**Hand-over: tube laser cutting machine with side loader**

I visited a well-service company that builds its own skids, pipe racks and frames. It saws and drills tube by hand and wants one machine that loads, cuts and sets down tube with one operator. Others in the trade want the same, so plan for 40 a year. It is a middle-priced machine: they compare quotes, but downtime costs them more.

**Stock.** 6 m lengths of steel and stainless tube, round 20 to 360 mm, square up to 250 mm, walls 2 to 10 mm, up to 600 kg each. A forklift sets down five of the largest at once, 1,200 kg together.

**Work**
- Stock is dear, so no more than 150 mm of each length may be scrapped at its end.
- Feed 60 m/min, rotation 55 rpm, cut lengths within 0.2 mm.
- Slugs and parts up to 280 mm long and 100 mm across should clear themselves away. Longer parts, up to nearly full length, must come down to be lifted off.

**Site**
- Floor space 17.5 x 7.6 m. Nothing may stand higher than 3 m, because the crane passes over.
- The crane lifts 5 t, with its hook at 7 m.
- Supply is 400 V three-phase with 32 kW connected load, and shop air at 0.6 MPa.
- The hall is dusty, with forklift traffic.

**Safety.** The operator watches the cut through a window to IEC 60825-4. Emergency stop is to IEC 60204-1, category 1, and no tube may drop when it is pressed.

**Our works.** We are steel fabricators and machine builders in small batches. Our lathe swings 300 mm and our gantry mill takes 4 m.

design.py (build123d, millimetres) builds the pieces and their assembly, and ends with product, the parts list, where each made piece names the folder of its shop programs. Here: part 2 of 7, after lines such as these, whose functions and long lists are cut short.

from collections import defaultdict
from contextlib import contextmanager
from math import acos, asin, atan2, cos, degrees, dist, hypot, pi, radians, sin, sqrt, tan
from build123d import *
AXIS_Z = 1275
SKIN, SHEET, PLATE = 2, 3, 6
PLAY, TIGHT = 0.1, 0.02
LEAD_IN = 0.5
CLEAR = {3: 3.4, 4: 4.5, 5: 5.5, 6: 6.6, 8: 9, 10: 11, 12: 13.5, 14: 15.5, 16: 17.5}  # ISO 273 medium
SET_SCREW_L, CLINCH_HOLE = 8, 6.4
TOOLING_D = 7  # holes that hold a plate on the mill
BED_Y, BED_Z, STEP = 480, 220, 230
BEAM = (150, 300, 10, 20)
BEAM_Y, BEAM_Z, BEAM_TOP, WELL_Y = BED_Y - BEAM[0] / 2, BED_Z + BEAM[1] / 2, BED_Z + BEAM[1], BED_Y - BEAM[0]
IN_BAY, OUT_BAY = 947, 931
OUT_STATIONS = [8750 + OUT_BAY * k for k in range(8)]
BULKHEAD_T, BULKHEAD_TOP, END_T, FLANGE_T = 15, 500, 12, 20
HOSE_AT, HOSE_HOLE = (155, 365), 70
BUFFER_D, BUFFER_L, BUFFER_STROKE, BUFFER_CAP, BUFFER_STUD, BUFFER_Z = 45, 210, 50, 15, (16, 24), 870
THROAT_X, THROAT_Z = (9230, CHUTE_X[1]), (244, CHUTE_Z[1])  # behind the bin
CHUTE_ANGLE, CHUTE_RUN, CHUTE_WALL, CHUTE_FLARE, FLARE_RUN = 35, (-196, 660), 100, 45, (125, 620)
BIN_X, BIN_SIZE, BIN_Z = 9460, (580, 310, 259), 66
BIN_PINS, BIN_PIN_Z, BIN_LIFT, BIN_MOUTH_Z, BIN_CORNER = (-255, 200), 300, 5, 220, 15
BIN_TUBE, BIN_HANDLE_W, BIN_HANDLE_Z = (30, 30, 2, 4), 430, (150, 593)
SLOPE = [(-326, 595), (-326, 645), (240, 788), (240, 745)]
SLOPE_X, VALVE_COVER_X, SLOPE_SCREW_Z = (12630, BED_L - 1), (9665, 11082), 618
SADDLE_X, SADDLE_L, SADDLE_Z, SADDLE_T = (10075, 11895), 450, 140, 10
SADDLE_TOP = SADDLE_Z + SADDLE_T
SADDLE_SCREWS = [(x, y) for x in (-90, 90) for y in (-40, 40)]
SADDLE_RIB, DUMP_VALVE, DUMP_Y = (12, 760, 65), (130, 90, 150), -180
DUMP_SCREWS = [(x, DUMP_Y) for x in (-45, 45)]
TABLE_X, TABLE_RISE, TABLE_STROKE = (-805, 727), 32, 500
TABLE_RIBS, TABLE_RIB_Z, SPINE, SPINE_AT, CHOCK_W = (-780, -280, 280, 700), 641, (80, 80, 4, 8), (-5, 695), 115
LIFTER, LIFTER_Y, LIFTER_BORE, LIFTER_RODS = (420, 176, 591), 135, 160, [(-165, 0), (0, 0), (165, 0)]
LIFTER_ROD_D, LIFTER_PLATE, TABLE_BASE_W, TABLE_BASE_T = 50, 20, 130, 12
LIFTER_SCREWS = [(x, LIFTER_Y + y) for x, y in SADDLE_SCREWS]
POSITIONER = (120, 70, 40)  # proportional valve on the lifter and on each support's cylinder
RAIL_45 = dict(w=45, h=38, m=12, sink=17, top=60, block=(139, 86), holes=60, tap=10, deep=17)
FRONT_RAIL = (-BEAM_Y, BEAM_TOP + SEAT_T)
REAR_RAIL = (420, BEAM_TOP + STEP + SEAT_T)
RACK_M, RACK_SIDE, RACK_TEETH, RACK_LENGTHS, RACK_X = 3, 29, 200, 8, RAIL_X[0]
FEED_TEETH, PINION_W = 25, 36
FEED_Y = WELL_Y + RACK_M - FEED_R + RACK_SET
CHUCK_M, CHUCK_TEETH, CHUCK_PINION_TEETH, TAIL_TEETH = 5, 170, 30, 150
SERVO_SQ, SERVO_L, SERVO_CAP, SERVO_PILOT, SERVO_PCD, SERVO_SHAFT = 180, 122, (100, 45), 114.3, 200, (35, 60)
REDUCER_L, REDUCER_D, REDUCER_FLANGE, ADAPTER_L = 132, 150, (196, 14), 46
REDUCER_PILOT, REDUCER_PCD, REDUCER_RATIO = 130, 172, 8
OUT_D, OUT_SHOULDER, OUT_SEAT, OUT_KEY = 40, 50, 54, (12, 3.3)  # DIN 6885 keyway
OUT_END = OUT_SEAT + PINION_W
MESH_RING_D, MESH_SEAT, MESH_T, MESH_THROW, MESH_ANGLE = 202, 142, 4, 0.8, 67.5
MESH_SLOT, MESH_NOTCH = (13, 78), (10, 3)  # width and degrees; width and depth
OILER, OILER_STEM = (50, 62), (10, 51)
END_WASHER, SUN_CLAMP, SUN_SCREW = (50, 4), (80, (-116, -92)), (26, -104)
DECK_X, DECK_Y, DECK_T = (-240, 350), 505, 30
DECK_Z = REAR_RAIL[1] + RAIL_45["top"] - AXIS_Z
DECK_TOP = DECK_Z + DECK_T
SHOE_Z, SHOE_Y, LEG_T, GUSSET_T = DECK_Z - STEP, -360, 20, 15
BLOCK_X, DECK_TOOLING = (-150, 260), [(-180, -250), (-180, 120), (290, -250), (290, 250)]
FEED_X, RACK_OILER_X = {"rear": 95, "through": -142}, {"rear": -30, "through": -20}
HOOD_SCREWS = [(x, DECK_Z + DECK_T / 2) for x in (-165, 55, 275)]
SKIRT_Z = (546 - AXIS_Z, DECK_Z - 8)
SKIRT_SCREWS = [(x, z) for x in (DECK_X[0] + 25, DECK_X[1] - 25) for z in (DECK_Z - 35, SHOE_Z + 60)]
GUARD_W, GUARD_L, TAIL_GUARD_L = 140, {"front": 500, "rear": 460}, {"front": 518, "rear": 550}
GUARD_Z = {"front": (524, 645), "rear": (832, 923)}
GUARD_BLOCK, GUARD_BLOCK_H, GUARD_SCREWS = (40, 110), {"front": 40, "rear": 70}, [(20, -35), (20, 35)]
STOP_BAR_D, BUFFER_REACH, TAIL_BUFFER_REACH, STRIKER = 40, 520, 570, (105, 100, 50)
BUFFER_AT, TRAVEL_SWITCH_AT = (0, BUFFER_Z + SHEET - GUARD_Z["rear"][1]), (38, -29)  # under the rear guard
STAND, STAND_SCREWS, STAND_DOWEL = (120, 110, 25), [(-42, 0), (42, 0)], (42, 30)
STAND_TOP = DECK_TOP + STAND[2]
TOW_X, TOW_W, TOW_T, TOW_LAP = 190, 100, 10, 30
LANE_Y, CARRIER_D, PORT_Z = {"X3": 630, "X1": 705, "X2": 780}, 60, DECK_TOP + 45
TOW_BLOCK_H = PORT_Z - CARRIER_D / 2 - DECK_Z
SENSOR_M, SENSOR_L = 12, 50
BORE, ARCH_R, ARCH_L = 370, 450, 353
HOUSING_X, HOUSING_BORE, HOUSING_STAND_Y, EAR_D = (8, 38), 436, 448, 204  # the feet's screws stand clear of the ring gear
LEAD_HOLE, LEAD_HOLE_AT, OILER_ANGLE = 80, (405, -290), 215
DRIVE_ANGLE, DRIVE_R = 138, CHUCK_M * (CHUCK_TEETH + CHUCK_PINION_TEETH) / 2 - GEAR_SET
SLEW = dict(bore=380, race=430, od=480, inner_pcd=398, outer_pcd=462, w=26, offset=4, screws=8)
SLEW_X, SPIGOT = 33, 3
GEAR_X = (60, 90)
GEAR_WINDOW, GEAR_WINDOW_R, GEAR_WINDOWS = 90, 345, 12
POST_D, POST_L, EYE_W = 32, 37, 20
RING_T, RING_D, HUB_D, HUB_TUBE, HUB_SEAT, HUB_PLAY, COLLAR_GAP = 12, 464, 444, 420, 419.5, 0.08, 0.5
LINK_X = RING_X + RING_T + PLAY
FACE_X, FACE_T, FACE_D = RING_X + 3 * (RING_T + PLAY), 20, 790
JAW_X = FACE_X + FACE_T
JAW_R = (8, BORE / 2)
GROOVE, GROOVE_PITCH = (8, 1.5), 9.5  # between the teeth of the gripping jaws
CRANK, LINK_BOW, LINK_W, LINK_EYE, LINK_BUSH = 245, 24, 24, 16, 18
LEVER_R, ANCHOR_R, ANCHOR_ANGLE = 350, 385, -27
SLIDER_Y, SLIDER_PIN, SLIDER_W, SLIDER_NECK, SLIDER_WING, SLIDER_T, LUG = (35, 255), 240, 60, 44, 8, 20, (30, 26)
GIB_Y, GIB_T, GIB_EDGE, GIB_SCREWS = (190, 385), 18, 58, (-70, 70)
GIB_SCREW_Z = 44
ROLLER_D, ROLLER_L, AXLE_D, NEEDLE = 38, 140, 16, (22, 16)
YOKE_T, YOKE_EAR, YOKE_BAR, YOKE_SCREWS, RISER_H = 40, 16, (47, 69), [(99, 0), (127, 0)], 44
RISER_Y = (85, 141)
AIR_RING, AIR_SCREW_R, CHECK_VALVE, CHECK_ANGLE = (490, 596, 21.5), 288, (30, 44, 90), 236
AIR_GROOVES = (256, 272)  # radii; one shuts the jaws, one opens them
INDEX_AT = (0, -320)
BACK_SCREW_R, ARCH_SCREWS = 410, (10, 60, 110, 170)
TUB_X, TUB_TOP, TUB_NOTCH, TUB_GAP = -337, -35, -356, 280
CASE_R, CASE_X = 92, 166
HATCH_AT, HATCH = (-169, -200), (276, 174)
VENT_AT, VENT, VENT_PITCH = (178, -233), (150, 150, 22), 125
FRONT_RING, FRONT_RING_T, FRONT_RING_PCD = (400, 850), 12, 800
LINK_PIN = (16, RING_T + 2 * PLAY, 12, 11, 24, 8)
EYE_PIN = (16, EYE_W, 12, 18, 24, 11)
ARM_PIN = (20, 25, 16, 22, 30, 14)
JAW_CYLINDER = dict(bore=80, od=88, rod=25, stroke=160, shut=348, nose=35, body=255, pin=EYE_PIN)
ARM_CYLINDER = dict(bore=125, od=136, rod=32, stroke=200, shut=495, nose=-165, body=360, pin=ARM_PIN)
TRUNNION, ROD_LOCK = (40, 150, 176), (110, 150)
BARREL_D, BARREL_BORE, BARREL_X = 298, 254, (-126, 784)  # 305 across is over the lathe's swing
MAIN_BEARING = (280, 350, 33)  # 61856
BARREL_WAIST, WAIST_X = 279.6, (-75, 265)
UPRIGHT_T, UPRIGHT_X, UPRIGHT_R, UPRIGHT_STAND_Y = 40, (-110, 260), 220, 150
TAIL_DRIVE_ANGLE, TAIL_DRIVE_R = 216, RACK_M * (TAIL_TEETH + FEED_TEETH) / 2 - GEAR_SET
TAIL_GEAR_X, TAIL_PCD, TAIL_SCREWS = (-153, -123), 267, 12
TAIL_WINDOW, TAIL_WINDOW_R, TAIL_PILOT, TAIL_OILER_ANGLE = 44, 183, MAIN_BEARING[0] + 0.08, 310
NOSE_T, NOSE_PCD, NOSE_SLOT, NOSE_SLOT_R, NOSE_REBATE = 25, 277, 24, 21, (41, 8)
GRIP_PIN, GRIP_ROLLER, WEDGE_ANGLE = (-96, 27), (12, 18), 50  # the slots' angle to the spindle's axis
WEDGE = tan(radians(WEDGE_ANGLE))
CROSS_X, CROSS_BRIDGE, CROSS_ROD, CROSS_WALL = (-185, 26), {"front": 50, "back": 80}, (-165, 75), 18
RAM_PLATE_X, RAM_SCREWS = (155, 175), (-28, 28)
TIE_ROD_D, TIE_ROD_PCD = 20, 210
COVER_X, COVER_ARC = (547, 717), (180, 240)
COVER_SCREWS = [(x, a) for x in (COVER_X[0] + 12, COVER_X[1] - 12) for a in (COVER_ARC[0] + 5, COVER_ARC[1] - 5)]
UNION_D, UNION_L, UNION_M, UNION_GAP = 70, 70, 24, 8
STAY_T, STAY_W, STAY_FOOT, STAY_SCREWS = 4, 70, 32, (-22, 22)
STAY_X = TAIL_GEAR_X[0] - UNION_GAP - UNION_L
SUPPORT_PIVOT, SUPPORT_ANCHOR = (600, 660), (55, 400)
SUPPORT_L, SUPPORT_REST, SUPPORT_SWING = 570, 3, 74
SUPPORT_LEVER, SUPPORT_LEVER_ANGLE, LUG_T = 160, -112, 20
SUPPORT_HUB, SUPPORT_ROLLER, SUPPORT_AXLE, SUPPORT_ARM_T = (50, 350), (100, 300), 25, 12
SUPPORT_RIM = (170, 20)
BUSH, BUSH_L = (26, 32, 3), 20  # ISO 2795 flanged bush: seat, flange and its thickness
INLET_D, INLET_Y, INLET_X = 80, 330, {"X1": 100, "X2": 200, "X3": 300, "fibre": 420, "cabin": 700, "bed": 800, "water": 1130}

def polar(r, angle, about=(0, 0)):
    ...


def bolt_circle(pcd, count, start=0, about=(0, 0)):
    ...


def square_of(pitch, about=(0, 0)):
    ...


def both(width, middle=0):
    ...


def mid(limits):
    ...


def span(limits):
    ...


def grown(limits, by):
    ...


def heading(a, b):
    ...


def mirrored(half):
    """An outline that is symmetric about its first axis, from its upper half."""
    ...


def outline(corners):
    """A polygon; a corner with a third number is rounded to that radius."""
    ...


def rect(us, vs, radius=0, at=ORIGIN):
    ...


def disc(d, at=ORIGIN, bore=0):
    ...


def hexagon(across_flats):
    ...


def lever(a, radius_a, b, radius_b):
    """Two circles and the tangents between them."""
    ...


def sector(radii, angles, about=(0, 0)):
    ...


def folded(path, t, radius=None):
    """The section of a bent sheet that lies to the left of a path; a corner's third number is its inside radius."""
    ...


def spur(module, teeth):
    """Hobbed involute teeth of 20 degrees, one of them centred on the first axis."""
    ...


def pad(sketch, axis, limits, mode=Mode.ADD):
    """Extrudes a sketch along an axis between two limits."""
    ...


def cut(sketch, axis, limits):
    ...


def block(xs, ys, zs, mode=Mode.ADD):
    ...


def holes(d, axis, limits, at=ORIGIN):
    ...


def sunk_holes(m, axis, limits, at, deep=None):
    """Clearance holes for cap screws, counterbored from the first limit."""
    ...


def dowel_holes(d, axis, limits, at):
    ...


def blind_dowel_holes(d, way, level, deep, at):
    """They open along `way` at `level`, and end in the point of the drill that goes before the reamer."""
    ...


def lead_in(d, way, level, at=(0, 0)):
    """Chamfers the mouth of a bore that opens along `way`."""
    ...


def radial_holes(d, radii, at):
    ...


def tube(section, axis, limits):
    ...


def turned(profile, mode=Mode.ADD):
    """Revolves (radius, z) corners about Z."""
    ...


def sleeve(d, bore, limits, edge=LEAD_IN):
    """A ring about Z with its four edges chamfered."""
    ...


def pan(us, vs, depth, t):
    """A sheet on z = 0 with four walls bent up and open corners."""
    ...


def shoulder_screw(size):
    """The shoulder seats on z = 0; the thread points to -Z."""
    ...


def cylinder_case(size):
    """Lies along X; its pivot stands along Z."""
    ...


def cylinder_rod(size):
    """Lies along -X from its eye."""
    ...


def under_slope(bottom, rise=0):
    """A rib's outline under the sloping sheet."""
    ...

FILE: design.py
def make_chute():
    """Leads slugs and parts of up to 325 long and 110 across through the front beam; larger rings are lifted out under the door.
    Its origin lies on the inner sill, and its Y runs up the slope."""
    with BuildPart() as piece:
        (left, right), (lip, crest), rim = both(span(THROAT_X) - 24), CHUTE_RUN, CHUTE_WALL + CHUTE_FLARE
        channel = [(left, CHUTE_WALL), (left, 0), (right, 0), (right, CHUTE_WALL)]
        pad(folded([(left - CHUTE_FLARE, rim), *channel, (right + CHUTE_FLARE, rim)], SHEET), "Y", FLARE_RUN)
        pad(folded([(x, min(z, CHUTE_WALL - 15)) for x, z in channel], SHEET), "Y", (lip, FLARE_RUN[0]))
        shelf = 2 * WELL_Y + BEAM[2] - crest * cos(radians(CHUTE_ANGLE))
        pad(folded([(0, 0), (crest, 0), polar(shelf, -CHUTE_ANGLE, (crest, 0))], SHEET), "X", grown((left, right), -3 * SHEET))
    return piece.part


def make_scrap_bin():
    """Hangs behind the heads of two pins under the chute, and lifts off."""
    with BuildPart() as piece:
        width, depth, high = BIN_SIZE
        pan(both(width), (-depth, 0), high, SHEET)
        holes(LINK_PIN[0] + 2 * BIN_LIFT, "Y", (-SHEET, 0), [(x, BIN_PIN_Z - BIN_LIFT - BIN_Z) for x in BIN_PINS])
        cut(rect([x - BIN_X for x in grown(THROAT_X, -6)], (BIN_MOUTH_Z - BIN_Z, 2 * high), 10), "Y", (-SHEET, 0))
    return piece.part


def make_bin_corner():
    with BuildPart() as piece:
        block(both(BIN_CORNER), both(BIN_CORNER), (2 * SHEET, BIN_SIZE[2]))
    return piece.part


def make_bin_stile():
    with BuildPart() as piece:
        tube(BIN_TUBE, "Z", (0, span(BIN_HANDLE_Z) - BIN_TUBE[1]))
    return piece.part


def make_bin_grip():
    with BuildPart() as piece:
        tube(BIN_TUBE, "X", both(BIN_HANDLE_W))
    return piece.part


def make_slope_rib():
    with BuildPart() as piece:
        pad(under_slope(BULKHEAD_TOP), "X", both(END_T))
        holes(140, "X", both(END_T), [(90, 625)])
        holes(6, "Y", (SLOPE[0][0], SLOPE[0][0] + 18), [(0, SLOPE_SCREW_Z)])
    return piece.part


def ribs_under(xs):
    return [x for x in OUT_STATIONS if xs[0] < x < xs[1]]


def sloping_sheet(xs):
    pad(folded(SLOPE, SHEET), "X", (0, span(xs)))
    holes(CLEAR[6], "Y", (-BED_Y, 0), [(x - xs[0], SLOPE_SCREW_Z) for x in ribs_under(xs)])


def make_slope_cover():
    with BuildPart() as piece:
        sloping_sheet(SLOPE_X)
    return piece.part


def make_valve_cover():
    """Keeps sparks and slugs off the valves and their hoses."""
    with BuildPart() as piece:
        sloping_sheet(VALVE_COVER_X)
    return piece.part


def make_saddle():
    """Slung under both beams; one carries the table's lifter, the other the valve island."""
    with BuildPart() as piece:
        pad(folded([(-BEAM_Y, BED_Z), (-BEAM_Y, SADDLE_Z), (BEAM_Y, SADDLE_Z), (BEAM_Y, BED_Z + STEP)], SADDLE_T, 14), "X", both(SADDLE_L))
        cut(rect(both(40), both(40, BED_Z), 6, [(x, 0) for x in (-155, 0, 155)]), "Y", (-BED_Y, 0))
        holes(CLEAR[10], "Z", (SADDLE_Z, BED_Z), SADDLE_SCREWS + LIFTER_SCREWS + DUMP_SCREWS)
    return piece.part


def make_saddle_rib():
    with BuildPart() as piece:
        block(both(SADDLE_RIB[0]), both(SADDLE_RIB[1]), (0, SADDLE_RIB[2]))
    return piece.part


def make_valve_island():
    """Each chuck's valve carries a pressure regulator of its own, which the control sets to the tube's wall."""
    with BuildPart() as piece:
        stations = [(25 * k - 87.5, 0) for k in range(8)]
        block(both(240), both(110), (0, 40))
        pad(rect(both(20), both(100), 2, stations), "Z", (40, 95))
        pad(rect(both(22), both(80), 2, stations[4:7]), "Z", (95, 170))
        holes(10, "Z", (0, 20), SADDLE_SCREWS)
    return piece.part


def make_dump_valve():
    """Vents the island when the safety relay drops: the rod locks close, and check valves keep the jaws shut."""
    with BuildPart() as piece:
        width, depth, high = DUMP_VALVE
        pad(rect(both(width), both(depth, DUMP_Y), 6), "Z", (0, high))
        pad(disc(50, [(0, DUMP_Y)]), "Z", (high, high + 90))
        holes(10, "Z", (0, 20), DUMP_SCREWS)
    return piece.part


def make_lifter():
    """The spring locks sit in the head, on the two guide rods."""
    with BuildPart() as piece:
        length, width, high = LIFTER
        guides = LIFTER_RODS[::2]
        for cap in ((0, 30), (high - 90, high)):
            pad(rect(both(length), both(width), 8), "Z", cap)
        pad(disc(width - 4), "Z", (0, high))
        pad(disc(LIFTER_ROD_D + 26, guides), "Z", (0, high))
        block((-length / 2 - POSITIONER[2], guides[0][0]), both(POSITIONER[1]), both(POSITIONER[0], HOSE_AT[1] - SADDLE_TOP))
        holes(LIFTER_BORE, "Z", (30, 60 + TABLE_STROKE))
        holes(LIFTER_ROD_D + PLAY, "Z", (30, high))
        holes(LIFTER_ROD_D + PLAY, "Z", (0, high), guides)
        holes(10, "Z", (0, 20), SADDLE_SCREWS)
    return piece.part


def make_lifter_ram():
    with BuildPart() as piece:
        top = (LIFTER[2], LIFTER[2] + LIFTER_PLATE)
        pad(rect(both(LIFTER[0] + 80), both(TABLE_BASE_W), 8), "Z", top)
        pad(disc(LIFTER_ROD_D, LIFTER_RODS), "Z", (30, LIFTER[2]))
        pad(disc(LIFTER_ROD_D, LIFTER_RODS[::2]), "Z", (1, 30))
        pad(disc(LIFTER_BORE - PLAY), "Z", (30, 60))
        holes(10, "Z", top, SADDLE_SCREWS)
    return piece.part


def make_table_base():
    with BuildPart() as piece:
        pad(rect(grown(TABLE_RIBS[1:3], -PLATE / 2), both(TABLE_BASE_W)), "Z", (0, TABLE_BASE_T))
        holes(CLEAR[10], "Z", (0, TABLE_BASE_T), SADDLE_SCREWS)
    return piece.part


def make_table_rib():
    with BuildPart() as piece:
        pad(under_slope(TABLE_RIB_Z, TABLE_RISE), "X", both(PLATE))
        cut(rect(both(SPINE[0] + 0.4), both(SPINE[1] + 0.4, -0.2), SPINE[3], [SPINE_AT]), "X", both(PLATE))
    return piece.part


def make_table_spine():
    with BuildPart() as piece:
        tube(SPINE, "X", grown(TABLE_RIBS[::3], 15))
    return piece.part


def make_catch_table():
    """Rises to the underside of the part, carries it through the last cut, and lowers it to be lifted off."""
    with BuildPart() as piece:
        pad(folded(SLOPE, SHEET), "X", TABLE_X)
        pitch = heading(*SLOPE[1:3])
        with Locations([Pos(x, *polar((y - SLOPE[1][0]) / cos(radians(pitch)), pitch, SLOPE[1])) * Rot(pitch, 0, 0) for x, y in LIFTER_SCREWS]):
            Cylinder(10, 4 * SHEET, mode=Mode.SUBTRACT)  # for the driver
    return piece.part


def make_table_chock():
    """Makes a vee with the slope under the tube axis, so that no part rolls on to the front rail"""
    with BuildPart() as piece:
        pitch = heading(*SLOPE[1:3])
        root = polar(SHEET, pitch + 90, polar(-SLOPE[1][0] / cos(radians(pitch)), pitch, SLOPE[1]))
        crest = polar(CHOCK_W, 180 - pitch, root)
        pad(folded([polar(CHOCK_W * sin(radians(2 * pitch)), pitch - 90, crest), crest, root], SHEET), "X", TABLE_X)
    return piece.part


# ======== Tube supports
def make_support_cheek():
    with BuildPart() as piece:
        root, drop = IN_BAY - BULKHEAD_T / 2 - SUPPORT_PIVOT[0], BULKHEAD_TOP - SUPPORT_PIVOT[1]
        pad(outline([(-40, 50, 30), (-40, -40, 30), (root, BED_Z + 10 - SUPPORT_PIVOT[1]), (root, drop)]), "Y", both(LUG_T))
        holes(BUSH[0], "Y", both(LUG_T))
    return piece.part


def make_support_lug():
    with BuildPart() as piece:
        pad(outline(mirrored([(BULKHEAD_T / 2 - SUPPORT_ANCHOR[0], 60), (32, 28, 15)])), "Y", both(LUG_T))
        holes(BUSH[0], "Y", both(LUG_T))
    return piece.part


def make_support_hub():
    with BuildPart() as piece:
        pad(disc(SUPPORT_HUB[0]), "Y", both(SUPPORT_HUB[1]))
        for end in both(SUPPORT_HUB[1]):
            holes(ARM_PIN[2], "Y", both(64, end))
    return piece.part


def make_support_arm():
    with BuildPart() as piece:
        pad(lever((0, 0), 42, (SUPPORT_L, 0), 28), "Y", both(SUPPORT_ARM_T))
        holes(SUPPORT_HUB[0] + 0.4, "Y", both(SUPPORT_ARM_T))
        holes(CLEAR[10], "Y", both(SUPPORT_ARM_T), [(SUPPORT_L, 0)])
    return piece.part


def make_support_lever():
    with BuildPart() as piece:
        pad(lever((0, 0), 48, (SUPPORT_LEVER, 0), 26), "Y", (0, LUG_T))
        holes(SUPPORT_HUB[0] + 0.4, "Y", (0, LUG_T))
        holes(ARM_PIN[2], "Y", (0, LUG_T), [(SUPPORT_LEVER, 0)])
    return piece.part


def make_support_axle():
    with BuildPart() as piece:
        pad(disc(SUPPORT_AXLE), "Z", both(SUPPORT_ROLLER[1] + 1))
        for end in both(SUPPORT_ROLLER[1] + 1):
            holes(10, "Z", both(52, end))
    return piece.part


def make_support_roller():
    """Two cones on one axle make the vee that centres the tube."""
    with BuildPart() as piece:
        bore, rim, length = SUPPORT_AXLE / 2 + PLAY, SUPPORT_RIM[0] / 2, SUPPORT_ROLLER[1] / 2
        turned([(bore + 1, 0), (SUPPORT_ROLLER[0] / 2, 0), (rim, length - SUPPORT_RIM[1]), (rim, length - 1), (rim - 1, length), (bore + 1, length), (bore, length - 1), (bore, 1)])
    return piece.part


def make_pivot_bush():
    with BuildPart() as piece:
        pad(disc(BUSH[0] + 2 * TIGHT, bore=ARM_PIN[0]), "Z", (0, BUSH_L))
        pad(disc(BUSH[1], bore=ARM_PIN[0]), "Z", (0, BUSH[2]))
    return piece.part


def make_support_cylinder():
    with BuildPart() as piece:
        front, r = ARM_CYLINDER["nose"] + ARM_CYLINDER["body"], ARM_CYLINDER["od"] / 2
        cylinder_case(ARM_CYLINDER)
        pad(disc(ROD_LOCK[0], bore=ARM_CYLINDER["rod"] + PLAY), "X", (front, front + ROD_LOCK[1]))
        block((front - POSITIONER[0], front), both(POSITIONER[1]), (-r - POSITIONER[2], 4 - r))
        pad(rect(both(TRUNNION[1]), both(TRUNNION[2]), 20), "X", both(TRUNNION[0]))
        holes(ARM_CYLINDER["bore"], "X", both(TRUNNION[0]))
        for end in both(TRUNNION[2]):
            holes(ARM_PIN[2], "Z", both(48, end))
    return piece.part


def make_support_rod():
    with BuildPart() as piece:
        cylinder_rod(ARM_CYLINDER)
    return piece.part


def make_arm_pin():
    with BuildPart() as piece:
        shoulder_screw(ARM_PIN)
    return piece.part


def make_eye_pin():
    with BuildPart() as piece:
        shoulder_screw(EYE_PIN)
    return piece.part


def make_link_pin():
    with BuildPart() as piece:
        shoulder_screw(LINK_PIN)
    return piece.part


# ======== Main drives: the output points to +Z
MESH_CENTRE = polar(MESH_THROW, MESH_ANGLE)


def mesh_seat(way, limits, at, angle):
    """The bore for the mesh ring of a reducer at `at`. It opens along `way` at the first limit, and lies off centre towards `angle`."""
    centre = polar(MESH_THROW, angle, at)
    holes(MESH_SEAT, way[1], limits, [centre])
    lead_in(MESH_SEAT, way, limits[0], centre)


def make_reducer():
    with BuildPart() as piece:
        pad(disc(REDUCER_PILOT - 0.04), "Z", (0, 10))
        chamfer(piece.edges().sort_by(Axis.Z)[-1], LEAD_IN)
        pad(disc(REDUCER_FLANGE[0]), "Z", (-REDUCER_FLANGE[1], 0))
        pad(disc(REDUCER_D), "Z", (-REDUCER_L, 0))
        pad(rect(both(SERVO_SQ), both(SERVO_SQ), 18), "Z", (-REDUCER_L, ADAPTER_L - REDUCER_L))
        holes(CLEAR[10], "Z", (-REDUCER_FLANGE[1], 0), bolt_circle(REDUCER_PCD, 4))
        holes(20, "Z", (-REDUCER_L, ADAPTER_L - REDUCER_L), bolt_circle(REDUCER_PCD, 4))
        holes(12, "Z", (-REDUCER_L, 25 - REDUCER_L), bolt_circle(SERVO_PCD, 4, 45))
        holes(SERVO_PILOT, "Z", (-REDUCER_L, 5 - REDUCER_L))
        holes(OUT_SHOULDER + PLAY, "Z", (-REDUCER_L, 10))
        holes(110 + PLAY, "Z", (-50 - PLAY, -15 + PLAY))
        holes(SUN_CLAMP[0] + PLAY, "Z", grown(SUN_CLAMP[1], PLAY))
        holes(18, "Y", (-SERVO_SQ, 0), [SUN_SCREW])
    return piece.part


def make_reducer_output():
    """Planet carrier and keyed shaft."""
    with BuildPart() as piece:
        pad(disc(110), "Z", (-50, -15))
        pad(disc(OUT_SHOULDER), "Z", (-15, OUT_SEAT))
        pad(disc(OUT_D - 0.02), "Z", (OUT_SEAT, OUT_END - 0.5))
        block((0, OUT_D / 2 + 3), both(OUT_KEY[0] - 0.02), (OUT_SEAT + 2, OUT_END - 2))
        holes(12, "Z", (OUT_END - 30, OUT_END))
    return piece.part


def make_reducer_input():
    """Sun shaft with the clamping hub for the motor."""
    with BuildPart() as piece:
        pad(disc(OUT_SHOULDER), "Z", (-122, -50.5))
        pad(disc(SUN_CLAMP[0]), "Z", SUN_CLAMP[1])
        holes(SERVO_SHAFT[0], "Z", (-REDUCER_L, SERVO_SHAFT[1] + 2 - REDUCER_L))
        clamp_slit(8, (-REDUCER_L, SERVO_SHAFT[1] + 2 - REDUCER_L), SUN_SCREW)
    return piece.part


def clamp_slit(m, limits, screw):
    """Slits a hub about Z on its +X side; the screw crosses from -Y and bears one diameter before the slit's middle."""
    block((0, 8 * m), both(2), limits, Mode.SUBTRACT)
    holes(m, "Y", (0, 8 * m), [screw])
    sunk_holes(m, "Y", (-8 * m, 0), [screw], 7 * m)


def servo_case(square, length, pilot, pcd, m, shaft, cap):
    """Flange on z = 0, body below, with the encoder's cap and the plug on -Y."""
    flange = 1.5 * m
    pad(rect(both(square), both(square), square / 10), "Z", (-length, 0))
    cut(rect(both(5 * m), both(5 * m), m, bolt_circle(pcd + 4 * m, 4, 45)), "Z", (-length, -flange))
    pad(disc(pilot - 0.04), "Z", (0, 3))
    pad(disc(cap[0]), "Z", (-length - cap[1], -length))
    pad(disc(square / 4.5, [(0, square / 8 - length)]), "Y", (-0.72 * square, 0))
    holes(CLEAR[m], "Z", (-flange, 0), bolt_circle(pcd, 4, 45))
    holes(shaft + PLAY, "Z", (-length, 3))
    holes(square / 2 + 1, "Z", (20 - length - PLAY, PLAY - 20))


def servo_rotor(square, length, shaft):
    pad(disc(shaft[0]), "Z", (2 - length, shaft[1]))
    pad(disc(square / 2), "Z", (20 - length, -20))


def make_servo():
    with BuildPart() as piece:
        servo_case(SERVO_SQ, SERVO_L, SERVO_PILOT, SERVO_PCD, 12, SERVO_SHAFT[0], SERVO_CAP)
    return piece.part


def make_servo_rotor():
    with BuildPart() as piece:
        servo_rotor(SERVO_SQ, SERVO_L, SERVO_SHAFT)
    return piece.part


def keyed_pinion(module, teeth):
    pad(spur(module, teeth), "Z", (0, PINION_W))
    lead_in_bore(OUT_D, (0, PINION_W))
    block((0, OUT_D / 2 + OUT_KEY[1]), both(OUT_KEY[0]), (0, PINION_W), Mode.SUBTRACT)


def lead_in_bore(d, limits):
    (low, high), r = limits, d / 2
    turned([(0, low), (r + LEAD_IN, low), (r, low + LEAD_IN), (r, high - LEAD_IN), (r + LEAD_IN, high), (0, high)], Mode.SUBTRACT)


def make_feed_pinion():
    with BuildPart() as piece:
        keyed_pinion(RACK_M, FEED_TEETH)
    return piece.part


def make_chuck_pinion():
    with BuildPart() as piece:
        keyed_pinion(CHUCK_M, CHUCK_PINION_TEETH)
    return piece.part


def make_end_washer():
    with BuildPart() as piece:
        pad(disc(END_WASHER[0], bore=CLEAR[12]), "Z", (0, END_WASHER[1]))
    return piece.part


def make_mesh_ring():
    """An eccentric under each reducer: a hook spanner turns it to move the pinion 0.4 either way, and the reducer's screws clamp it."""
    with BuildPart() as piece:
        pad(disc(MESH_SEAT - 0.06, [MESH_CENTRE]), "Z", (0, MESH_T))
        chamfer(piece.edges().sort_by(Axis.Z)[-1], LEAD_IN)
        pad(disc(MESH_RING_D, [MESH_CENTRE]), "Z", (-MESH_T, 0))
        holes(REDUCER_PILOT, "Z", both(2 * MESH_T))
        holes(TOOLING_D, "Z", (-MESH_T, 0), bolt_circle(REDUCER_PCD, 4, 45, MESH_CENTRE))
        for turn in range(0, 360, 90):
            cut(sector(both(MESH_SLOT[0], REDUCER_PCD / 2), both(MESH_SLOT[1], turn), MESH_CENTRE), "Z", (-MESH_T, 0))
        with Locations(MESH_CENTRE), PolarLocations(MESH_RING_D / 2, 4, 45):
            Box(2 * MESH_NOTCH[1], MESH_NOTCH[0], 2 * MESH_T, mode=Mode.SUBTRACT)
    return piece.part


def make_lubricator():
    """Its pipe ends at the teeth of the rack or of a chuck's gear."""
    with BuildPart() as piece:
        pad(disc(OILER[0]), "Z", (8, OILER[1]))
        fillet(piece.edges().sort_by(Axis.Z)[-1], 5)
        pad(hexagon(22), "Z", (0, 8))
        pad(disc(OILER_STEM[0], bore=4), "Z", (-OILER_STEM[1], 0))
    return piece.part


# ======== Carriages
def block_screws(y):
    return [p for x in BLOCK_X for p in square_of(RAIL_45["holes"], (x, y))]


def stand_places(kind):
    if kind == "rear":
        return [(x + UPRIGHT_T / 2, y) for x in UPRIGHT_X for y in both(2 * UPRIGHT_STAND_Y)]
    return [(mid(HOUSING_X), y) for y in both(2 * HOUSING_STAND_Y)]


def stand_screws(kind):
    return [(x + u, y + v) for x, y in stand_places(kind) for u, v in STAND_SCREWS]


def stand_dowels(feet):
    """The front foot is the back one turned round."""
    u, v = STAND_DOWEL
    return [(x + u, y + v) if y > 0 else (x - u, y - v) for x, y in feet]


def deck(kind):
    """Lies on the rear blocks; the driver reaches the front blocks' screws through it. Both block seats are ground after welding."""
    thick, feed = (0, DECK_T), (FEED_X[kind], FEED_Y)
    pad(rect(DECK_X, both(2 * DECK_Y)), "Z", thick)
    mesh_seat("+Z", (DECK_T, 0), feed, 90 - MESH_ANGLE)
    holes(10, "Z", thick, bolt_circle(REDUCER_PCD, 4, 0, feed))
    sunk_holes(10, "Z", (DECK_T, 0), block_screws(REAR_RAIL[0]))
    holes(22, "Z", thick, block_screws(FRONT_RAIL[0]))
    holes(16, "Z", thick, stand_screws(kind))
    dowel_holes(10, "Z", thick, stand_dowels(stand_places(kind)))
    holes(OILER_STEM[0], "Z", thick, [(RACK_OILER_X[kind], WELL_Y + RACK_M)])
    holes(TOOLING_D, "Z", thick, DECK_TOOLING)
    for edge in both(2 * DECK_Y):
        holes(6, "Y", both(36, edge), [(x, z - DECK_Z) for x, z in HOOD_SCREWS])


def make_rear_deck():
    with BuildPart() as piece:
        deck("rear")
        holes(6, "Z", (DECK_T - 18, DECK_T), [(STAY_X + STAY_FOOT, y) for y in STAY_SCREWS])
    return piece.part


def make_chuck_deck():
    with BuildPart() as piece:
        deck("through")
        cut(rect((GEAR_X[0] - 10, DECK_X[1] + 50), both(420), 25), "Z", (0, DECK_T))
    return piece.part


def make_carriage_shoe():
    with BuildPart() as piece:
        block(DECK_X, (-DECK_Y, SHOE_Y), (0, DECK_T))
        sunk_holes(10, "Z", (DECK_T, 0), block_screws(FRONT_RAIL[0]))
    return piece.part


def make_carriage_leg():
    with BuildPart() as piece:
        pad(rect(DECK_X, (SHOE_Z + DECK_T, DECK_Z)), "Y", (0, LEG_T))
        holes(6, "Y", (0, LEG_T), SKIRT_SCREWS)
    return piece.part


def make_carriage_gusset():
    with BuildPart() as piece:
        pad(outline([(LEG_T - DECK_Y, SHOE_Z + DECK_T), (SHOE_Y, SHOE_Z + DECK_T), (SHOE_Y + 90, DECK_Z), (LEG_T - DECK_Y, DECK_Z)]), "X", both(GUSSET_T))
    return piece.part

def tow_arm(axis):
    """Takes the moving end of a cable carrier, and ends with that axis' lane."""
    block(both(TOW_W), (0, LANE_Y[axis] + CARRIER_D / 2 - DECK_Y + TOW_LAP), (-TOW_T, 0))


def make_tow_arm():
    with BuildPart() as piece:
        tow_arm("X1")
    return piece.part


def make_long_tow_arm():
    with BuildPart() as piece:
        tow_arm("X2")
    return piece.part


def make_tow_block():
    with BuildPart() as piece:
        block(both(TOW_W), both(CARRIER_D), (0, TOW_BLOCK_H))
    return piece.part


def make_striker():
    """Meets the buffer of the carriage behind, and is the target of its travel switch."""
    with BuildPart() as piece:
        block((-STRIKER[0], 0), both(STRIKER[1]), (0, STRIKER[2]))
    return piece.part


def make_skirt():
    with BuildPart() as piece:
        pad(rect(DECK_X, SKIRT_Z, 3), "Y", (-SKIN, 0))
        holes(CLEAR[6], "Y", (-SKIN, 0), SKIRT_SCREWS)
    return piece.part


def guard_block(side):
    block((0, GUARD_BLOCK[0]), both(GUARD_BLOCK[1]), (-GUARD_BLOCK_H[side], 0))
    holes(6, "Z", (-18, 0), GUARD_SCREWS)


def guard(side, lengths):
    """An open channel over the rail; the rear one also covers a buffer."""
    (left, right), low = both(GUARD_W), SHEET - span(GUARD_Z[side])
    pad(folded([(right, low), (right, SHEET), (left, SHEET), (left, low)], SHEET), "X", (4, lengths[side]))
    holes(CLEAR[6], "Z", (0, SHEET), GUARD_SCREWS)


def stop_bar(reach):
    """Carries a buffer, whose cap stands `reach` from the deck."""
    end = reach - BUFFER_L
    pad(disc(STOP_BAR_D, [BUFFER_AT]), "X", (GUARD_BLOCK[0], end))
    holes(BUFFER_STUD[0], "X", (end - BUFFER_STUD[1] - 8, end), [BUFFER_AT])


def make_stop_bar():
    with BuildPart() as piece:
        stop_bar(BUFFER_REACH)
    return piece.part


def make_tail_stop_bar():
    with BuildPart() as piece:
        stop_bar(TAIL_BUFFER_REACH)
    return piece.part


def make_front_guard_block():
    with BuildPart() as piece:
        guard_block("front")
    return piece.part


def make_rear_guard_block():
    with BuildPart() as piece:
        guard_block("rear")
        holes(SENSOR_M, "X", (0, GUARD_BLOCK[0]), [TRAVEL_SWITCH_AT])
    return piece.part


def make_front_guard():
    with BuildPart() as piece:
        guard("front", GUARD_L)
    return piece.part


def make_rear_guard():
    with BuildPart() as piece:
        guard("rear", GUARD_L)
    return piece.part


def make_front_tail_guard():
    with BuildPart() as piece:
        guard("front", TAIL_GUARD_L)
    return piece.part


def make_rear_tail_guard():
    with BuildPart() as piece:
        guard("rear", TAIL_GUARD_L)
    return piece.part


def make_housing_foot():
    with BuildPart() as piece:
        pad(rect(both(STAND[0]), both(STAND[1]), 6), "Z", (0, STAND[2]))
        holes(CLEAR[16], "Z", (0, STAND[2]), STAND_SCREWS)
        dowel_holes(10, "Z", (0, STAND[2]), [STAND_DOWEL])
    return piece.part


def barrel_sensor():
    pad(disc(SENSOR_M), "Z", (-SENSOR_L, 15))
    pad(hexagon(17), "Z", (0, 4))


def make_index_sensor():
    with BuildPart() as piece:
        barrel_sensor()
    return piece.part


def make_travel_switch():
    """Looks along the buffer at the next carriage or the bed's end: 600 ahead it slows the drives, 3 ahead it stops them."""
    with BuildPart() as piece:
        barrel_sensor()
    return piece.part


# ======== Through chucks, about the tube axis
DRIVE_AT = polar(DRIVE_R, DRIVE_ANGLE)
ANCHORS = [polar(ANCHOR_R, ANCHOR_ANGLE + turn) for turn in range(0, 360, 90)]
HUB_SCREWS = bolt_circle(SLEW["inner_pcd"], SLEW["screws"], 180 / SLEW["screws"])
HUB_DOWELS, OILER_AT = bolt_circle(SLEW["inner_pcd"], 2, 45), polar(CHUCK_M * CHUCK_TEETH / 2, OILER_ANGLE)
SLEW_SCREWS = bolt_circle(SLEW["outer_pcd"], SLEW["screws"])
AIR_SCREWS = bolt_circle(2 * AIR_SCREW_R, 4, 45)
BACK_SCREWS = bolt_circle(2 * BACK_SCREW_R, 3, 90)
FRONT_RING_SCREWS = bolt_circle(FRONT_RING_PCD, 6)
AIR_INLETS = [polar(r, angle) for r, angle in zip(AIR_GROOVES, (-16, -26))]
CHECK_AT, CHECK_PORTS = polar(mid(AIR_GROOVES), CHECK_ANGLE), [polar(r, CHECK_ANGLE) for r in AIR_GROOVES]
CHECK_SCREWS = [polar(side, CHECK_ANGLE + 90, CHECK_AT) for side in both(70)]


def housing_outline(limits):
    r, foot = ARCH_R - SKIN, HOUSING_STAND_Y + STAND[1] / 2 - 10
    pad(disc(2 * r), "X", limits)
    pad(outline([(-r + 20, -120), (-foot, STAND_TOP), (foot, STAND_TOP), (r - 20, -120)]), "X", limits)
    cut(rect(both(2 * r), (-r, STAND_TOP)), "X", limits)


def make_chuck_housing():
    with BuildPart() as piece:
        housing_outline(HOUSING_X)
        pad(disc(EAR_D, [DRIVE_AT]), "X", HOUSING_X)
        fillet([piece.edges().filter_by(Axis.X).sort_by_distance((mid(HOUSING_X), *polar(ARCH_R, a)))[0] for a in both(22, DRIVE_ANGLE)], 4)
        holes(HOUSING_BORE, "X", HOUSING_X)
        holes(SLEW["od"], "X", (SLEW_X, HOUSING_X[1]))
        lead_in(SLEW["od"], "+X", HOUSING_X[1])
        mesh_seat("-X", HOUSING_X, DRIVE_AT, MESH_ANGLE)
        holes(LEAD_HOLE, "X", HOUSING_X, [LEAD_HOLE_AT])
        holes(OILER_STEM[0], "X", HOUSING_X, [OILER_AT])
        holes(10, "X", HOUSING_X, bolt_circle(REDUCER_PCD, 4, 0, DRIVE_AT))
        holes(8, "X", HOUSING_X, SLEW_SCREWS)
        holes(6, "X", HOUSING_X, AIR_SCREWS + BACK_SCREWS)
        holes(SENSOR_M, "X", HOUSING_X, [INDEX_AT])
        holes(CLEAR[12], "X", HOUSING_X, AIR_INLETS)
        radial_holes(6, (ARCH_R - 20, ARCH_R), [(mid(HOUSING_X), a) for a in ARCH_SCREWS])
    return piece.part


def make_chuck_bearing_outer():
    with BuildPart() as piece:
        pad(disc(SLEW["od"] - 0.04, bore=SLEW["race"] + 2), "X", (0, SLEW["w"]))
        holes(SLEW["race"] + 12 + PLAY, "X", both(10 + PLAY, SLEW["w"] / 2))
        sunk_holes(8, "X", (SLEW["w"], 0), SLEW_SCREWS)
    return piece.part


def make_chuck_bearing_inner():
    with BuildPart() as piece:
        wide = (SLEW["offset"], SLEW["offset"] + SLEW["w"])
        pad(disc(SLEW["race"] - 0.04, bore=SLEW["bore"]), "X", wide)
        pad(disc(SLEW["race"] + 12, bore=SLEW["bore"]), "X", both(10, SLEW["w"] / 2))
        sunk_holes(8, "X", wide, HUB_SCREWS)
    return piece.part


def make_air_seal_ring():
    """Its lips lift against the ring gear only while air is fed, with the rotor at rest."""
    with BuildPart() as piece:
        pad(disc(AIR_RING[1], bore=AIR_RING[0]), "X", (0, AIR_RING[2]))
        for r in AIR_GROOVES:
            cut(disc(2 * r + 10, bore=2 * r - 10), "X", (AIR_RING[2] - 6, AIR_RING[2]))
        holes(8, "X", (0, AIR_RING[2]), AIR_INLETS)
        sunk_holes(6, "X", (AIR_RING[2], 0), AIR_SCREWS, 7.5)
    return piece.part


def make_ring_gear():
    """Also the rotor's back plate."""
    with BuildPart() as piece:
        pad(spur(CHUCK_M, CHUCK_TEETH), "X", GEAR_X)
        holes(BORE, "X", GEAR_X)
        holes(SLEW["race"], "X", (GEAR_X[0], GEAR_X[0] + SPIGOT))
        lead_in(SLEW["race"], "-X", GEAR_X[0])
        holes(HUB_SEAT, "X", (GEAR_X[1] - SPIGOT, GEAR_X[1]))
        lead_in(HUB_SEAT, "+X", GEAR_X[1])
        dowel_holes(8, "X", GEAR_X, HUB_DOWELS)
        holes(GEAR_WINDOW, "X", GEAR_X, bolt_circle(2 * GEAR_WINDOW_R, GEAR_WINDOWS, 18))
        holes(CLEAR[8], "X", GEAR_X, HUB_SCREWS + CHECK_PORTS)
        holes(CLEAR[12], "X", GEAR_X, ANCHORS)
        holes(6, "X", (GEAR_X[1] - 20, GEAR_X[1]), CHECK_SCREWS)  # blind: the air ring seals on the other face
        holes(TOOLING_D, "X", GEAR_X, bolt_circle(2 * GEAR_WINDOW_R, 4, 33))
    return piece.part


def make_check_valve():
    with BuildPart() as piece:
        pad(rect(both(CHECK_VALVE[1]), both(CHECK_VALVE[2]), 4), "X", (0, CHECK_VALVE[0]))
        holes(CLEAR[6], "X", (0, CHECK_VALVE[0]), [(0, z) for z in both(70)])
    return piece.part


def make_rotor_hub():
    with BuildPart() as piece:
        ends = (GEAR_X[1] - SPIGOT, FACE_X + SPIGOT)
        pad(disc(HUB_SEAT - HUB_PLAY, bore=BORE), "X", ends)
        for way, end in zip(("-X", "+X"), ends):
            holes(8, "X", both(48, end), HUB_SCREWS)
            blind_dowel_holes(8, way, end, 28, HUB_DOWELS)
    return piece.part


def make_hub_collar():
    with BuildPart() as piece:
        pad(disc(HUB_D, bore=HUB_SEAT - HUB_PLAY + 0.2), "X", (-8, 0))
    return piece.part


def make_jaw_ring():
    """Turns on the hub and links two opposite jaws; each arm takes a cylinder."""
    with BuildPart() as piece:
        thick = (0, RING_T)
        pad(disc(RING_D), "X", thick)
        for turn in (0, 180):
            pad(lever(polar(RING_D / 2 - 40, turn), 55, polar(LEVER_R, turn), 32), "X", thick)
        holes(HUB_SEAT, "X", thick)
        lead_in(HUB_SEAT, "-X", 0)
        holes(LINK_PIN[2], "X", thick, bolt_circle(2 * CRANK, 2))
        holes(TOOLING_D, "X", thick, bolt_circle(RING_D - 20, 4, 45))
    return piece.part


def make_ring_spacer():
    with BuildPart() as piece:
        pad(disc(HUB_D, bore=HUB_SEAT + 0.4), "X", (0, RING_T))
    return piece.part


def cylinder_post(length):
    pad(disc(POST_D, bore=EYE_PIN[2]), "X", (0, length))


def make_short_post():
    with BuildPart() as piece:
        cylinder_post(POST_L)
    return piece.part


def make_long_post():
    with BuildPart() as piece:
        cylinder_post(POST_L + 2 * (RING_T + PLAY))
    return piece.part


def make_jaw_link():
    """Bowed to clear the hub."""
    with BuildPart() as piece:
        r = (CRANK ** 2 / 4 + LINK_BOW ** 2) / (2 * LINK_BOW)
        centre, ends = (CRANK / 2, LINK_BOW - r), [(0, 0), (CRANK, 0)]
        pad(sector(both(LINK_W, r), [heading(centre, end) for end in ends], centre), "X", (0, RING_T))
        pad(disc(2 * LINK_EYE, ends), "X", (0, RING_T))
        holes(LINK_BUSH, "X", (0, RING_T), ends)
    return piece.part


def make_link_bush():
    with BuildPart() as piece:
        sleeve(LINK_BUSH + 2 * TIGHT, LINK_PIN[0], (0, RING_T), 0.3)
    return piece.part


def make_faceplate():
    with BuildPart() as piece:
        thick = (0, FACE_T)
        pad(disc(FACE_D, bore=BORE), "X", thick)
        holes(HUB_SEAT, "X", (0, SPIGOT))
        lead_in(HUB_SEAT, "-X", 0)
        dowel_holes(8, "X", thick, HUB_DOWELS)
        holes(CLEAR[8], "X", thick, HUB_SCREWS)
        for turn in range(0, 360, 90):
            cut(lever(polar(JAW_R[0] + SLIDER_PIN - 14, turn), LUG[1] / 2 + 3, polar(FACE_D, turn), LUG[1] / 2 + 3), "X", thick)
            holes(8, "X", thick, [polar(z, turn + 90, polar(mid(GIB_Y) + y, turn)) for y in GIB_SCREWS for z in both(2 * GIB_SCREW_Z)])
    return piece.part


def make_jaw_slider():
    """Its Y runs outward from the tube's surface; the lug reaches back through the faceplate."""
    with BuildPart() as piece:
        block((0.05, SLIDER_WING), SLIDER_Y, both(SLIDER_W - PLAY))
        block((SLIDER_WING, SLIDER_T), SLIDER_Y, both(SLIDER_NECK))
        tip = LINK_X + RING_T + PLAY - JAW_X
        block((tip, 0.05), both(LUG[0], SLIDER_PIN), both(LUG[1]))
        holes(LINK_PIN[2], "X", (tip, tip + 20), [(SLIDER_PIN, 0)])
        holes(10, "X", (0, SLIDER_T), YOKE_SCREWS)
    return piece.part


def make_gib():
    with BuildPart() as piece:
        along = both(span(GIB_Y))
        block((0, GIB_T), along, (SLIDER_NECK / 2 + 1, GIB_EDGE))
        block((0, SLIDER_WING + 0.05), along, (0, SLIDER_W / 2), Mode.SUBTRACT)
        sunk_holes(8, "X", (GIB_T, 0), [(y, GIB_SCREW_Z) for y in GIB_SCREWS])
    return piece.part


def make_roller_yoke():
    with BuildPart() as piece:
        inner, outer = ROLLER_L / 2 + 0.2, ROLLER_L / 2 + YOKE_EAR
        pad(outline(mirrored([(YOKE_BAR[0], inner, 9), (5, inner), (5, outer, 3), (YOKE_BAR[1] - 12, outer, 10), (YOKE_BAR[1] + 12, SLIDER_NECK / 2, 15), (RISER_Y[1], SLIDER_NECK / 2, 3)])), "X", (0, YOKE_T))
        holes(AXLE_D + 0.02, "Z", both(2 * outer), [(YOKE_T / 2, ROLLER_D / 2)])
        holes(6, "X", (YOKE_T / 2, YOKE_T), [(ROLLER_D / 2, outer - YOKE_EAR / 2)])
        sunk_holes(10, "X", (YOKE_T, 0), YOKE_SCREWS)
    return piece.part


def grooves(places, face, way, width):
    """Leaves teeth across a jaw's face, which lies at y = face and looks along way * Y."""
    cut(rect(both(GROOVE[0]), (face - way * GROOVE[1], face), at=[(x, 0) for x in places]), "Z", both(width))


JAW_GROOVES = [YOKE_T / 2 + GROOVE_PITCH * (k - 1.5) for k in range(4)]


def make_toothed_jaw():
    """The third chuck grips, so that it can draw the last part out of the middle chuck."""
    with BuildPart() as piece:
        pad(outline(mirrored([(0, ROLLER_L / 2), (35, ROLLER_L / 2, 10), (YOKE_BAR[1] + 12, SLIDER_NECK / 2, 15), (RISER_Y[1], SLIDER_NECK / 2, 3)])), "X", (0, YOKE_T))
        grooves(JAW_GROOVES, 0, -1, ROLLER_L)
        sunk_holes(10, "X", (YOKE_T, 0), YOKE_SCREWS)
    return piece.part


def make_yoke_riser():
    """Lifts one pair of jaws over the other."""
    with BuildPart() as piece:
        block((0, RISER_H), RISER_Y, both(SLIDER_NECK))
        holes(CLEAR[10], "X", (0, RISER_H), YOKE_SCREWS)
    return piece.part


def make_jaw_roller():
    with BuildPart() as piece:
        r, (low, high) = ROLLER_D / 2, both(ROLLER_L)
        turned([(0, low), (r - 1, low), (r, low + 1), (r, high - 1), (r - 1, high), (0, high)])
        holes(AXLE_D + 2, "Z", (low, high))
        for end in (low, high):
            holes(NEEDLE[0] - TIGHT, "Z", both(2 * NEEDLE[1], end))  # N6
    return piece.part


def make_needle_bearing():
    with BuildPart() as piece:
        sleeve(NEEDLE[0], AXLE_D + 0.04, both(NEEDLE[1]))
    return piece.part


def make_roller_axle():
    with BuildPart() as piece:
        pad(disc(AXLE_D), "Z", both(ROLLER_L + 2 * YOKE_EAR))
    return piece.part


def make_jaw_cylinder():
    with BuildPart() as piece:
        d, width = EYE_PIN[:2]
        cylinder_case(JAW_CYLINDER)
        pad(lever((0, 0), d, (JAW_CYLINDER["nose"], 0), d), "Z", both(width - 2 * PLAY))
        holes(d, "Z", both(width))
    return piece.part


def make_jaw_rod():
    with BuildPart() as piece:
        cylinder_rod(JAW_CYLINDER)
    return piece.part


def make_chuck_back():
    with BuildPart() as piece:
        thick = (-SKIN, 0)
        pad(disc(2 * (ARCH_R - SKIN) - 1, bore=BORE + 10), "X", thick)
        cut(rect(both(2 * ARCH_R), (-ARCH_R, STAND_TOP + 20)), "X", thick)
        holes(EAR_D, "X", thick, [DRIVE_AT])
        holes(CLEAR[6], "X", thick, BACK_SCREWS)
        holes(26, "X", thick, [INDEX_AT, *AIR_INLETS])
        cut(lever(OILER_AT, OILER[0] / 2 + 2, polar(ARCH_R, OILER_ANGLE), OILER[0] / 2 + 2), "X", thick)
    return piece.part


def make_arch():
    """Notched for the housing's ear and for the pinion."""
    with BuildPart() as piece:
        under = degrees(-TUB_TOP / ARCH_R)
        pad(sector((ARCH_R - SKIN, ARCH_R), (-under, 180 + under)), "X", (0, ARCH_L - SKIN))
        cut(sector(both(20, ARCH_R), both(23, DRIVE_ANGLE)), "X", (0, HOUSING_X[1] + 1))
        cut(sector(both(20, ARCH_R), both(17, DRIVE_ANGLE)), "X", (0, GEAR_X[1] + 20))
        radial_holes(CLEAR[6], both(20, ARCH_R), [(mid(HOUSING_X), a) for a in ARCH_SCREWS])
    return piece.part


def guard_notch(limits):
    cut(rect(both(GUARD_W + 6, REAR_RAIL[0]), (DECK_Z - 10, GUARD_Z["rear"][1] + 6 - AXIS_Z), 3), "X", limits)


def make_chuck_front():
    with BuildPart() as piece:
        thick = (-SKIN, 0)
        pad(disc(2 * ARCH_R), "X", thick)
        pad(rect(both(2 * DECK_Y - 2), (DECK_Z, TUB_TOP - SKIN - 1), 3), "X", thick)
        holes(FRONT_RING[0], "X", thick)
        holes(CLINCH_HOLE, "X", thick, FRONT_RING_SCREWS)
        guard_notch(thick)
    return piece.part


def make_front_ring():
    """Takes the spatter in front of the jaws."""
    with BuildPart() as piece:
        pad(disc(FRONT_RING[1], bore=FRONT_RING[0]), "X", (0, FRONT_RING_T))
        holes(CLEAR[5], "X", (0, FRONT_RING_T), FRONT_RING_SCREWS)
    return piece.part


def make_pinion_case():
    with BuildPart() as piece:
        meets = degrees(acos((DRIVE_R ** 2 + CASE_R ** 2 - ARCH_R ** 2) / (2 * DRIVE_R * CASE_R)))
        pad(sector((CASE_R - SKIN, CASE_R), both(360 - 2 * meets, DRIVE_ANGLE), DRIVE_AT), "X", (HOUSING_X[1] + 1, CASE_X - SKIN))
    return piece.part


def make_pinion_lid():
    with BuildPart() as piece:
        pad(disc(2 * CASE_R, [DRIVE_AT]), "X", (CASE_X - SKIN, CASE_X))
        holes(2 * ARCH_R + 0.4, "X", (0, CASE_X))
    return piece.part


def tub_side(side):
    """side is -1 at the front and 1 at the back."""
    path = [(side * (DECK_Y + SKIN), DECK_Z), (side * (DECK_Y + SKIN), TUB_TOP), (side * TUB_GAP, TUB_TOP)]
    pad(folded(path[::side], SKIN), "X", (TUB_X, ARCH_L))
    cut(rect((-1, ARCH_L + 10), both(2 * ARCH_R + 1), 3), "Z", both(20, TUB_TOP))
    cut(rect((TUB_X - 10, DECK_X[0]), (DECK_Z - 10, TUB_NOTCH), 3), "Y", both(3 * DECK_Y))
    holes(CLEAR[6], "Y", both(3 * DECK_Y), HOOD_SCREWS)


def cable_port():
    """Lets the carrier's leads in over the tow arm."""
    holes(INLET_D, "Y", (0, 2 * DECK_Y), [(TOW_X, PORT_Z)])


def hatch_screws(at):
    return [(u, v) for u in both(HATCH[0] - 20, at[0]) for v in both(HATCH[1] - 20, at[1])]


def hatch_opening(at):
    return rect(both(HATCH[0] - 40), both(HATCH[1] - 40), 8, [at])


HATCH_SCREWS = hatch_screws(HATCH_AT)


def make_tub_front():
    with BuildPart() as piece:
        tub_side(-1)
        wall = (-2 * DECK_Y, 0)
        cut(hatch_opening(HATCH_AT), "Y", wall)
        holes(VENT_PITCH, "Y", wall, [VENT_AT])
        holes(CLINCH_HOLE, "Y", wall, HATCH_SCREWS + square_of(VENT_PITCH, VENT_AT))
    return piece.part


def make_tub_back():
    with BuildPart() as piece:
        tub_side(1)
        cable_port()
    return piece.part


def make_tub_end():
    with BuildPart() as piece:
        pad(rect(both(2 * (DECK_Y + SKIN)), (TUB_NOTCH, TUB_TOP), 4), "X", (-SKIN, 0))
        holes(2 * TUB_GAP + 4, "X", (-SKIN, 0))
    return piece.part


def make_hatch():
    with BuildPart() as piece:
        pad(rect(both(HATCH[0]), both(HATCH[1]), 4), "Z", (0, SKIN))
        holes(CLEAR[5], "Z", (0, SKIN), hatch_screws((0, 0)))
    return piece.part


def louvre(size, pitch):
    rows = int(0.35 * pitch / 14)
    pad(rect(both(size[0]), both(size[1]), 4), "Y", (-size[2], 0))
    cut(rect(both(pitch - 21), both(7), at=[(0, 14 * k) for k in range(-rows, rows + 1)]), "Y", (-size[2], 0))
    sunk_holes(5, "Y", (-size[2], 0), square_of(pitch), size[2] - 6)


def make_vent():
    with BuildPart() as piece:
        louvre(VENT, VENT_PITCH)
    return piece.part


# ======== Rear chuck, about the tube axis
TAIL_DRIVE = polar(TAIL_DRIVE_R, TAIL_DRIVE_ANGLE)
TAIL_INDEX = (0, -TAIL_WINDOW_R - 12)
NOSE_SCREWS = bolt_circle(NOSE_PCD, 8, 22.5)
NOSE_DOWELS, TAIL_DOWELS = bolt_circle(NOSE_PCD, 2, 45), bolt_circle(TAIL_PCD, 2, 180 / TAIL_SCREWS)
TIE_RODS, TAIL_OILER_AT = bolt_circle(TIE_ROD_PCD, 4, 45), polar(RACK_M * TAIL_TEETH / 2, TAIL_OILER_ANGLE)
RAM_BOLTS = [polar(z, turn + 90, polar(CROSS_ROD[1], turn)) for turn in range(0, 360, 90) for z in RAM_SCREWS]


def cross_x(opening):
    """Where the inner ends of a crosshead's slots stand when its jaws are so far open."""
    return BARREL_X[1] + GRIP_PIN[0] + opening / WEDGE


def upright(way, seat):
    """The bearing's seat opens along `way` at its first limit."""
    thick = (0, UPRIGHT_T)
    side = [(UPRIGHT_R - 25, STAND_TOP), (UPRIGHT_R, -150), (UPRIGHT_R, UPRIGHT_R, 150)]
    pad(outline([*side, *[(-c[0], *c[1:]) for c in reversed(side)]]), "X", thick)
    holes(MAIN_BEARING[1] - 16, "X", thick)
    holes(MAIN_BEARING[1] - TIGHT, "X", seat)
    lead_in(MAIN_BEARING[1] - TIGHT, way, seat[0])
    holes(TOOLING_D, "X", thick, [(y, z) for y in (-140, 140) for z in (-320, 160)])


def make_tail_upright():
    with BuildPart() as piece:
        pad(lever((0, 0), UPRIGHT_R - 25, TAIL_DRIVE, EAR_D / 2), "X", (0, UPRIGHT_T))
        upright("-X", (0, MAIN_BEARING[2]))
        mesh_seat("+X", (UPRIGHT_T, 0), TAIL_DRIVE, TAIL_DRIVE_ANGLE + 135 - MESH_ANGLE)
        holes(OILER_STEM[0], "X", (0, UPRIGHT_T), [TAIL_OILER_AT])
        holes(10, "X", (0, UPRIGHT_T), bolt_circle(REDUCER_PCD, 4, TAIL_DRIVE_ANGLE + 45, TAIL_DRIVE))
        holes(SENSOR_M, "X", (0, UPRIGHT_T), [TAIL_INDEX])
    return piece.part


def make_nose_upright():
    with BuildPart() as piece:
        upright("+X", (UPRIGHT_T, UPRIGHT_T - MAIN_BEARING[2]))
    return piece.part


def make_spindle_bearing_outer():
    with BuildPart() as piece:
        bore, od, width = MAIN_BEARING
        sleeve(od, od - 24, (0, width), 1)
        holes(od - 14 + PLAY, "Z", both(16 + PLAY, width / 2))
    return piece.part


def make_spindle_bearing_inner():
    with BuildPart() as piece:
        bore, od, width = MAIN_BEARING
        sleeve(bore + 24, bore, (0, width), 1)
        pad(disc(od - 14, bore=bore + 10), "Z", both(16, width / 2))
    return piece.part


def make_barrel():
    """Both bearing seats are ground to k5; the nose bearing slides over the waist between them."""
    with BuildPart() as piece:
        shoulder, seat, r = UPRIGHT_X[1] + UPRIGHT_T, MAIN_BEARING[0] / 2 + 0.01, BARREL_D / 2
        (tail, nose), bore = BARREL_X, BARREL_BORE / 2
        waist = [(WAIST_X[0], seat), *[(x, BARREL_WAIST / 2) for x in WAIST_X], (WAIST_X[1], seat)]
        revolve(outline([(tail, bore), (tail, seat - 1), (tail + 1, seat), *waist, (shoulder, seat), (shoulder, r - 1), (shoulder + 1, r), (nose - 1, r), (nose, r - 1), (nose, bore + 1), (nose - 1, bore)]), Axis.X)
        holes(6, "X", (tail, tail + 20), bolt_circle(TAIL_PCD, TAIL_SCREWS))
        holes(8, "X", (nose - 24, nose), NOSE_SCREWS)
        blind_dowel_holes(6, "-X", tail, 18, TAIL_DOWELS)
        blind_dowel_holes(8, "+X", nose, 20, NOSE_DOWELS)
        radial_holes(50, (bore - 10, r + 1), [(x, mid(COVER_ARC)) for x in both(70, mid(COVER_X))])
        radial_holes(5, (r - 15, r + 1), COVER_SCREWS)
    return piece.part


def make_barrel_cover():
    """Closes the holes through which the wedge slots are greased."""
    with BuildPart() as piece:
        pad(sector((BARREL_D / 2, BARREL_D / 2 + SKIN), COVER_ARC), "X", COVER_X)
        radial_holes(CLEAR[5], both(20, BARREL_D / 2), COVER_SCREWS)
    return piece.part


def make_tail_spacer():
    """Faced to length, so that the two bearings are lightly preloaded when the gear is clamped on the barrel's end."""
    with BuildPart() as piece:
        sleeve(MAIN_BEARING[0] + 16, MAIN_BEARING[0] + 0.2, (0, UPRIGHT_X[0] - TAIL_GEAR_X[1]))
    return piece.part


def make_tail_gear():
    with BuildPart() as piece:
        pad(spur(RACK_M, TAIL_TEETH), "X", TAIL_GEAR_X)
        holes(TAIL_PILOT, "X", (BARREL_X[0], TAIL_GEAR_X[1]))
        lead_in(TAIL_PILOT, "+X", TAIL_GEAR_X[1])
        dowel_holes(6, "X", TAIL_GEAR_X, TAIL_DOWELS)
        holes(TAIL_WINDOW, "X", TAIL_GEAR_X, bolt_circle(2 * TAIL_WINDOW_R, 6))
        holes(CLEAR[6], "X", TAIL_GEAR_X, bolt_circle(TAIL_PCD, TAIL_SCREWS))
        holes(UNION_M, "X", TAIL_GEAR_X)
        holes(TOOLING_D, "X", TAIL_GEAR_X, bolt_circle(2 * TAIL_WINDOW_R, 6, 30))
    return piece.part


def make_rotary_union():
    with BuildPart() as piece:
        pad(disc(UNION_D), "X", (0, UNION_L))
        holes(30 + PLAY, "X", (15, UNION_L))
        holes(44 + PLAY, "X", both(20 + PLAY, UNION_L - 20))
        holes(6, "X", (0, 12), [(y, 0) for y in STAY_SCREWS])
    return piece.part


def make_union_spindle():
    with BuildPart() as piece:
        seat = UNION_L + UNION_GAP
        pad(disc(30), "X", (16, seat))
        pad(disc(44), "X", both(20, UNION_L - 20))
        pad(hexagon(36), "X", (UNION_L + 1, seat))
        pad(disc(UNION_M), "X", (seat, seat + 26))
    return piece.part


def make_union_stay():
    with BuildPart() as piece:
        pad(folded([(-STAY_T, 20), (-STAY_T, DECK_TOP), (50, DECK_TOP)], STAY_T), "Y", both(STAY_W))
        holes(CLEAR[6], "X", (-STAY_T, 0), [(y, 0) for y in STAY_SCREWS])
        holes(CLEAR[6], "Z", (DECK_TOP, DECK_TOP + STAY_T), [(STAY_FOOT, y) for y in STAY_SCREWS])
    return piece.part
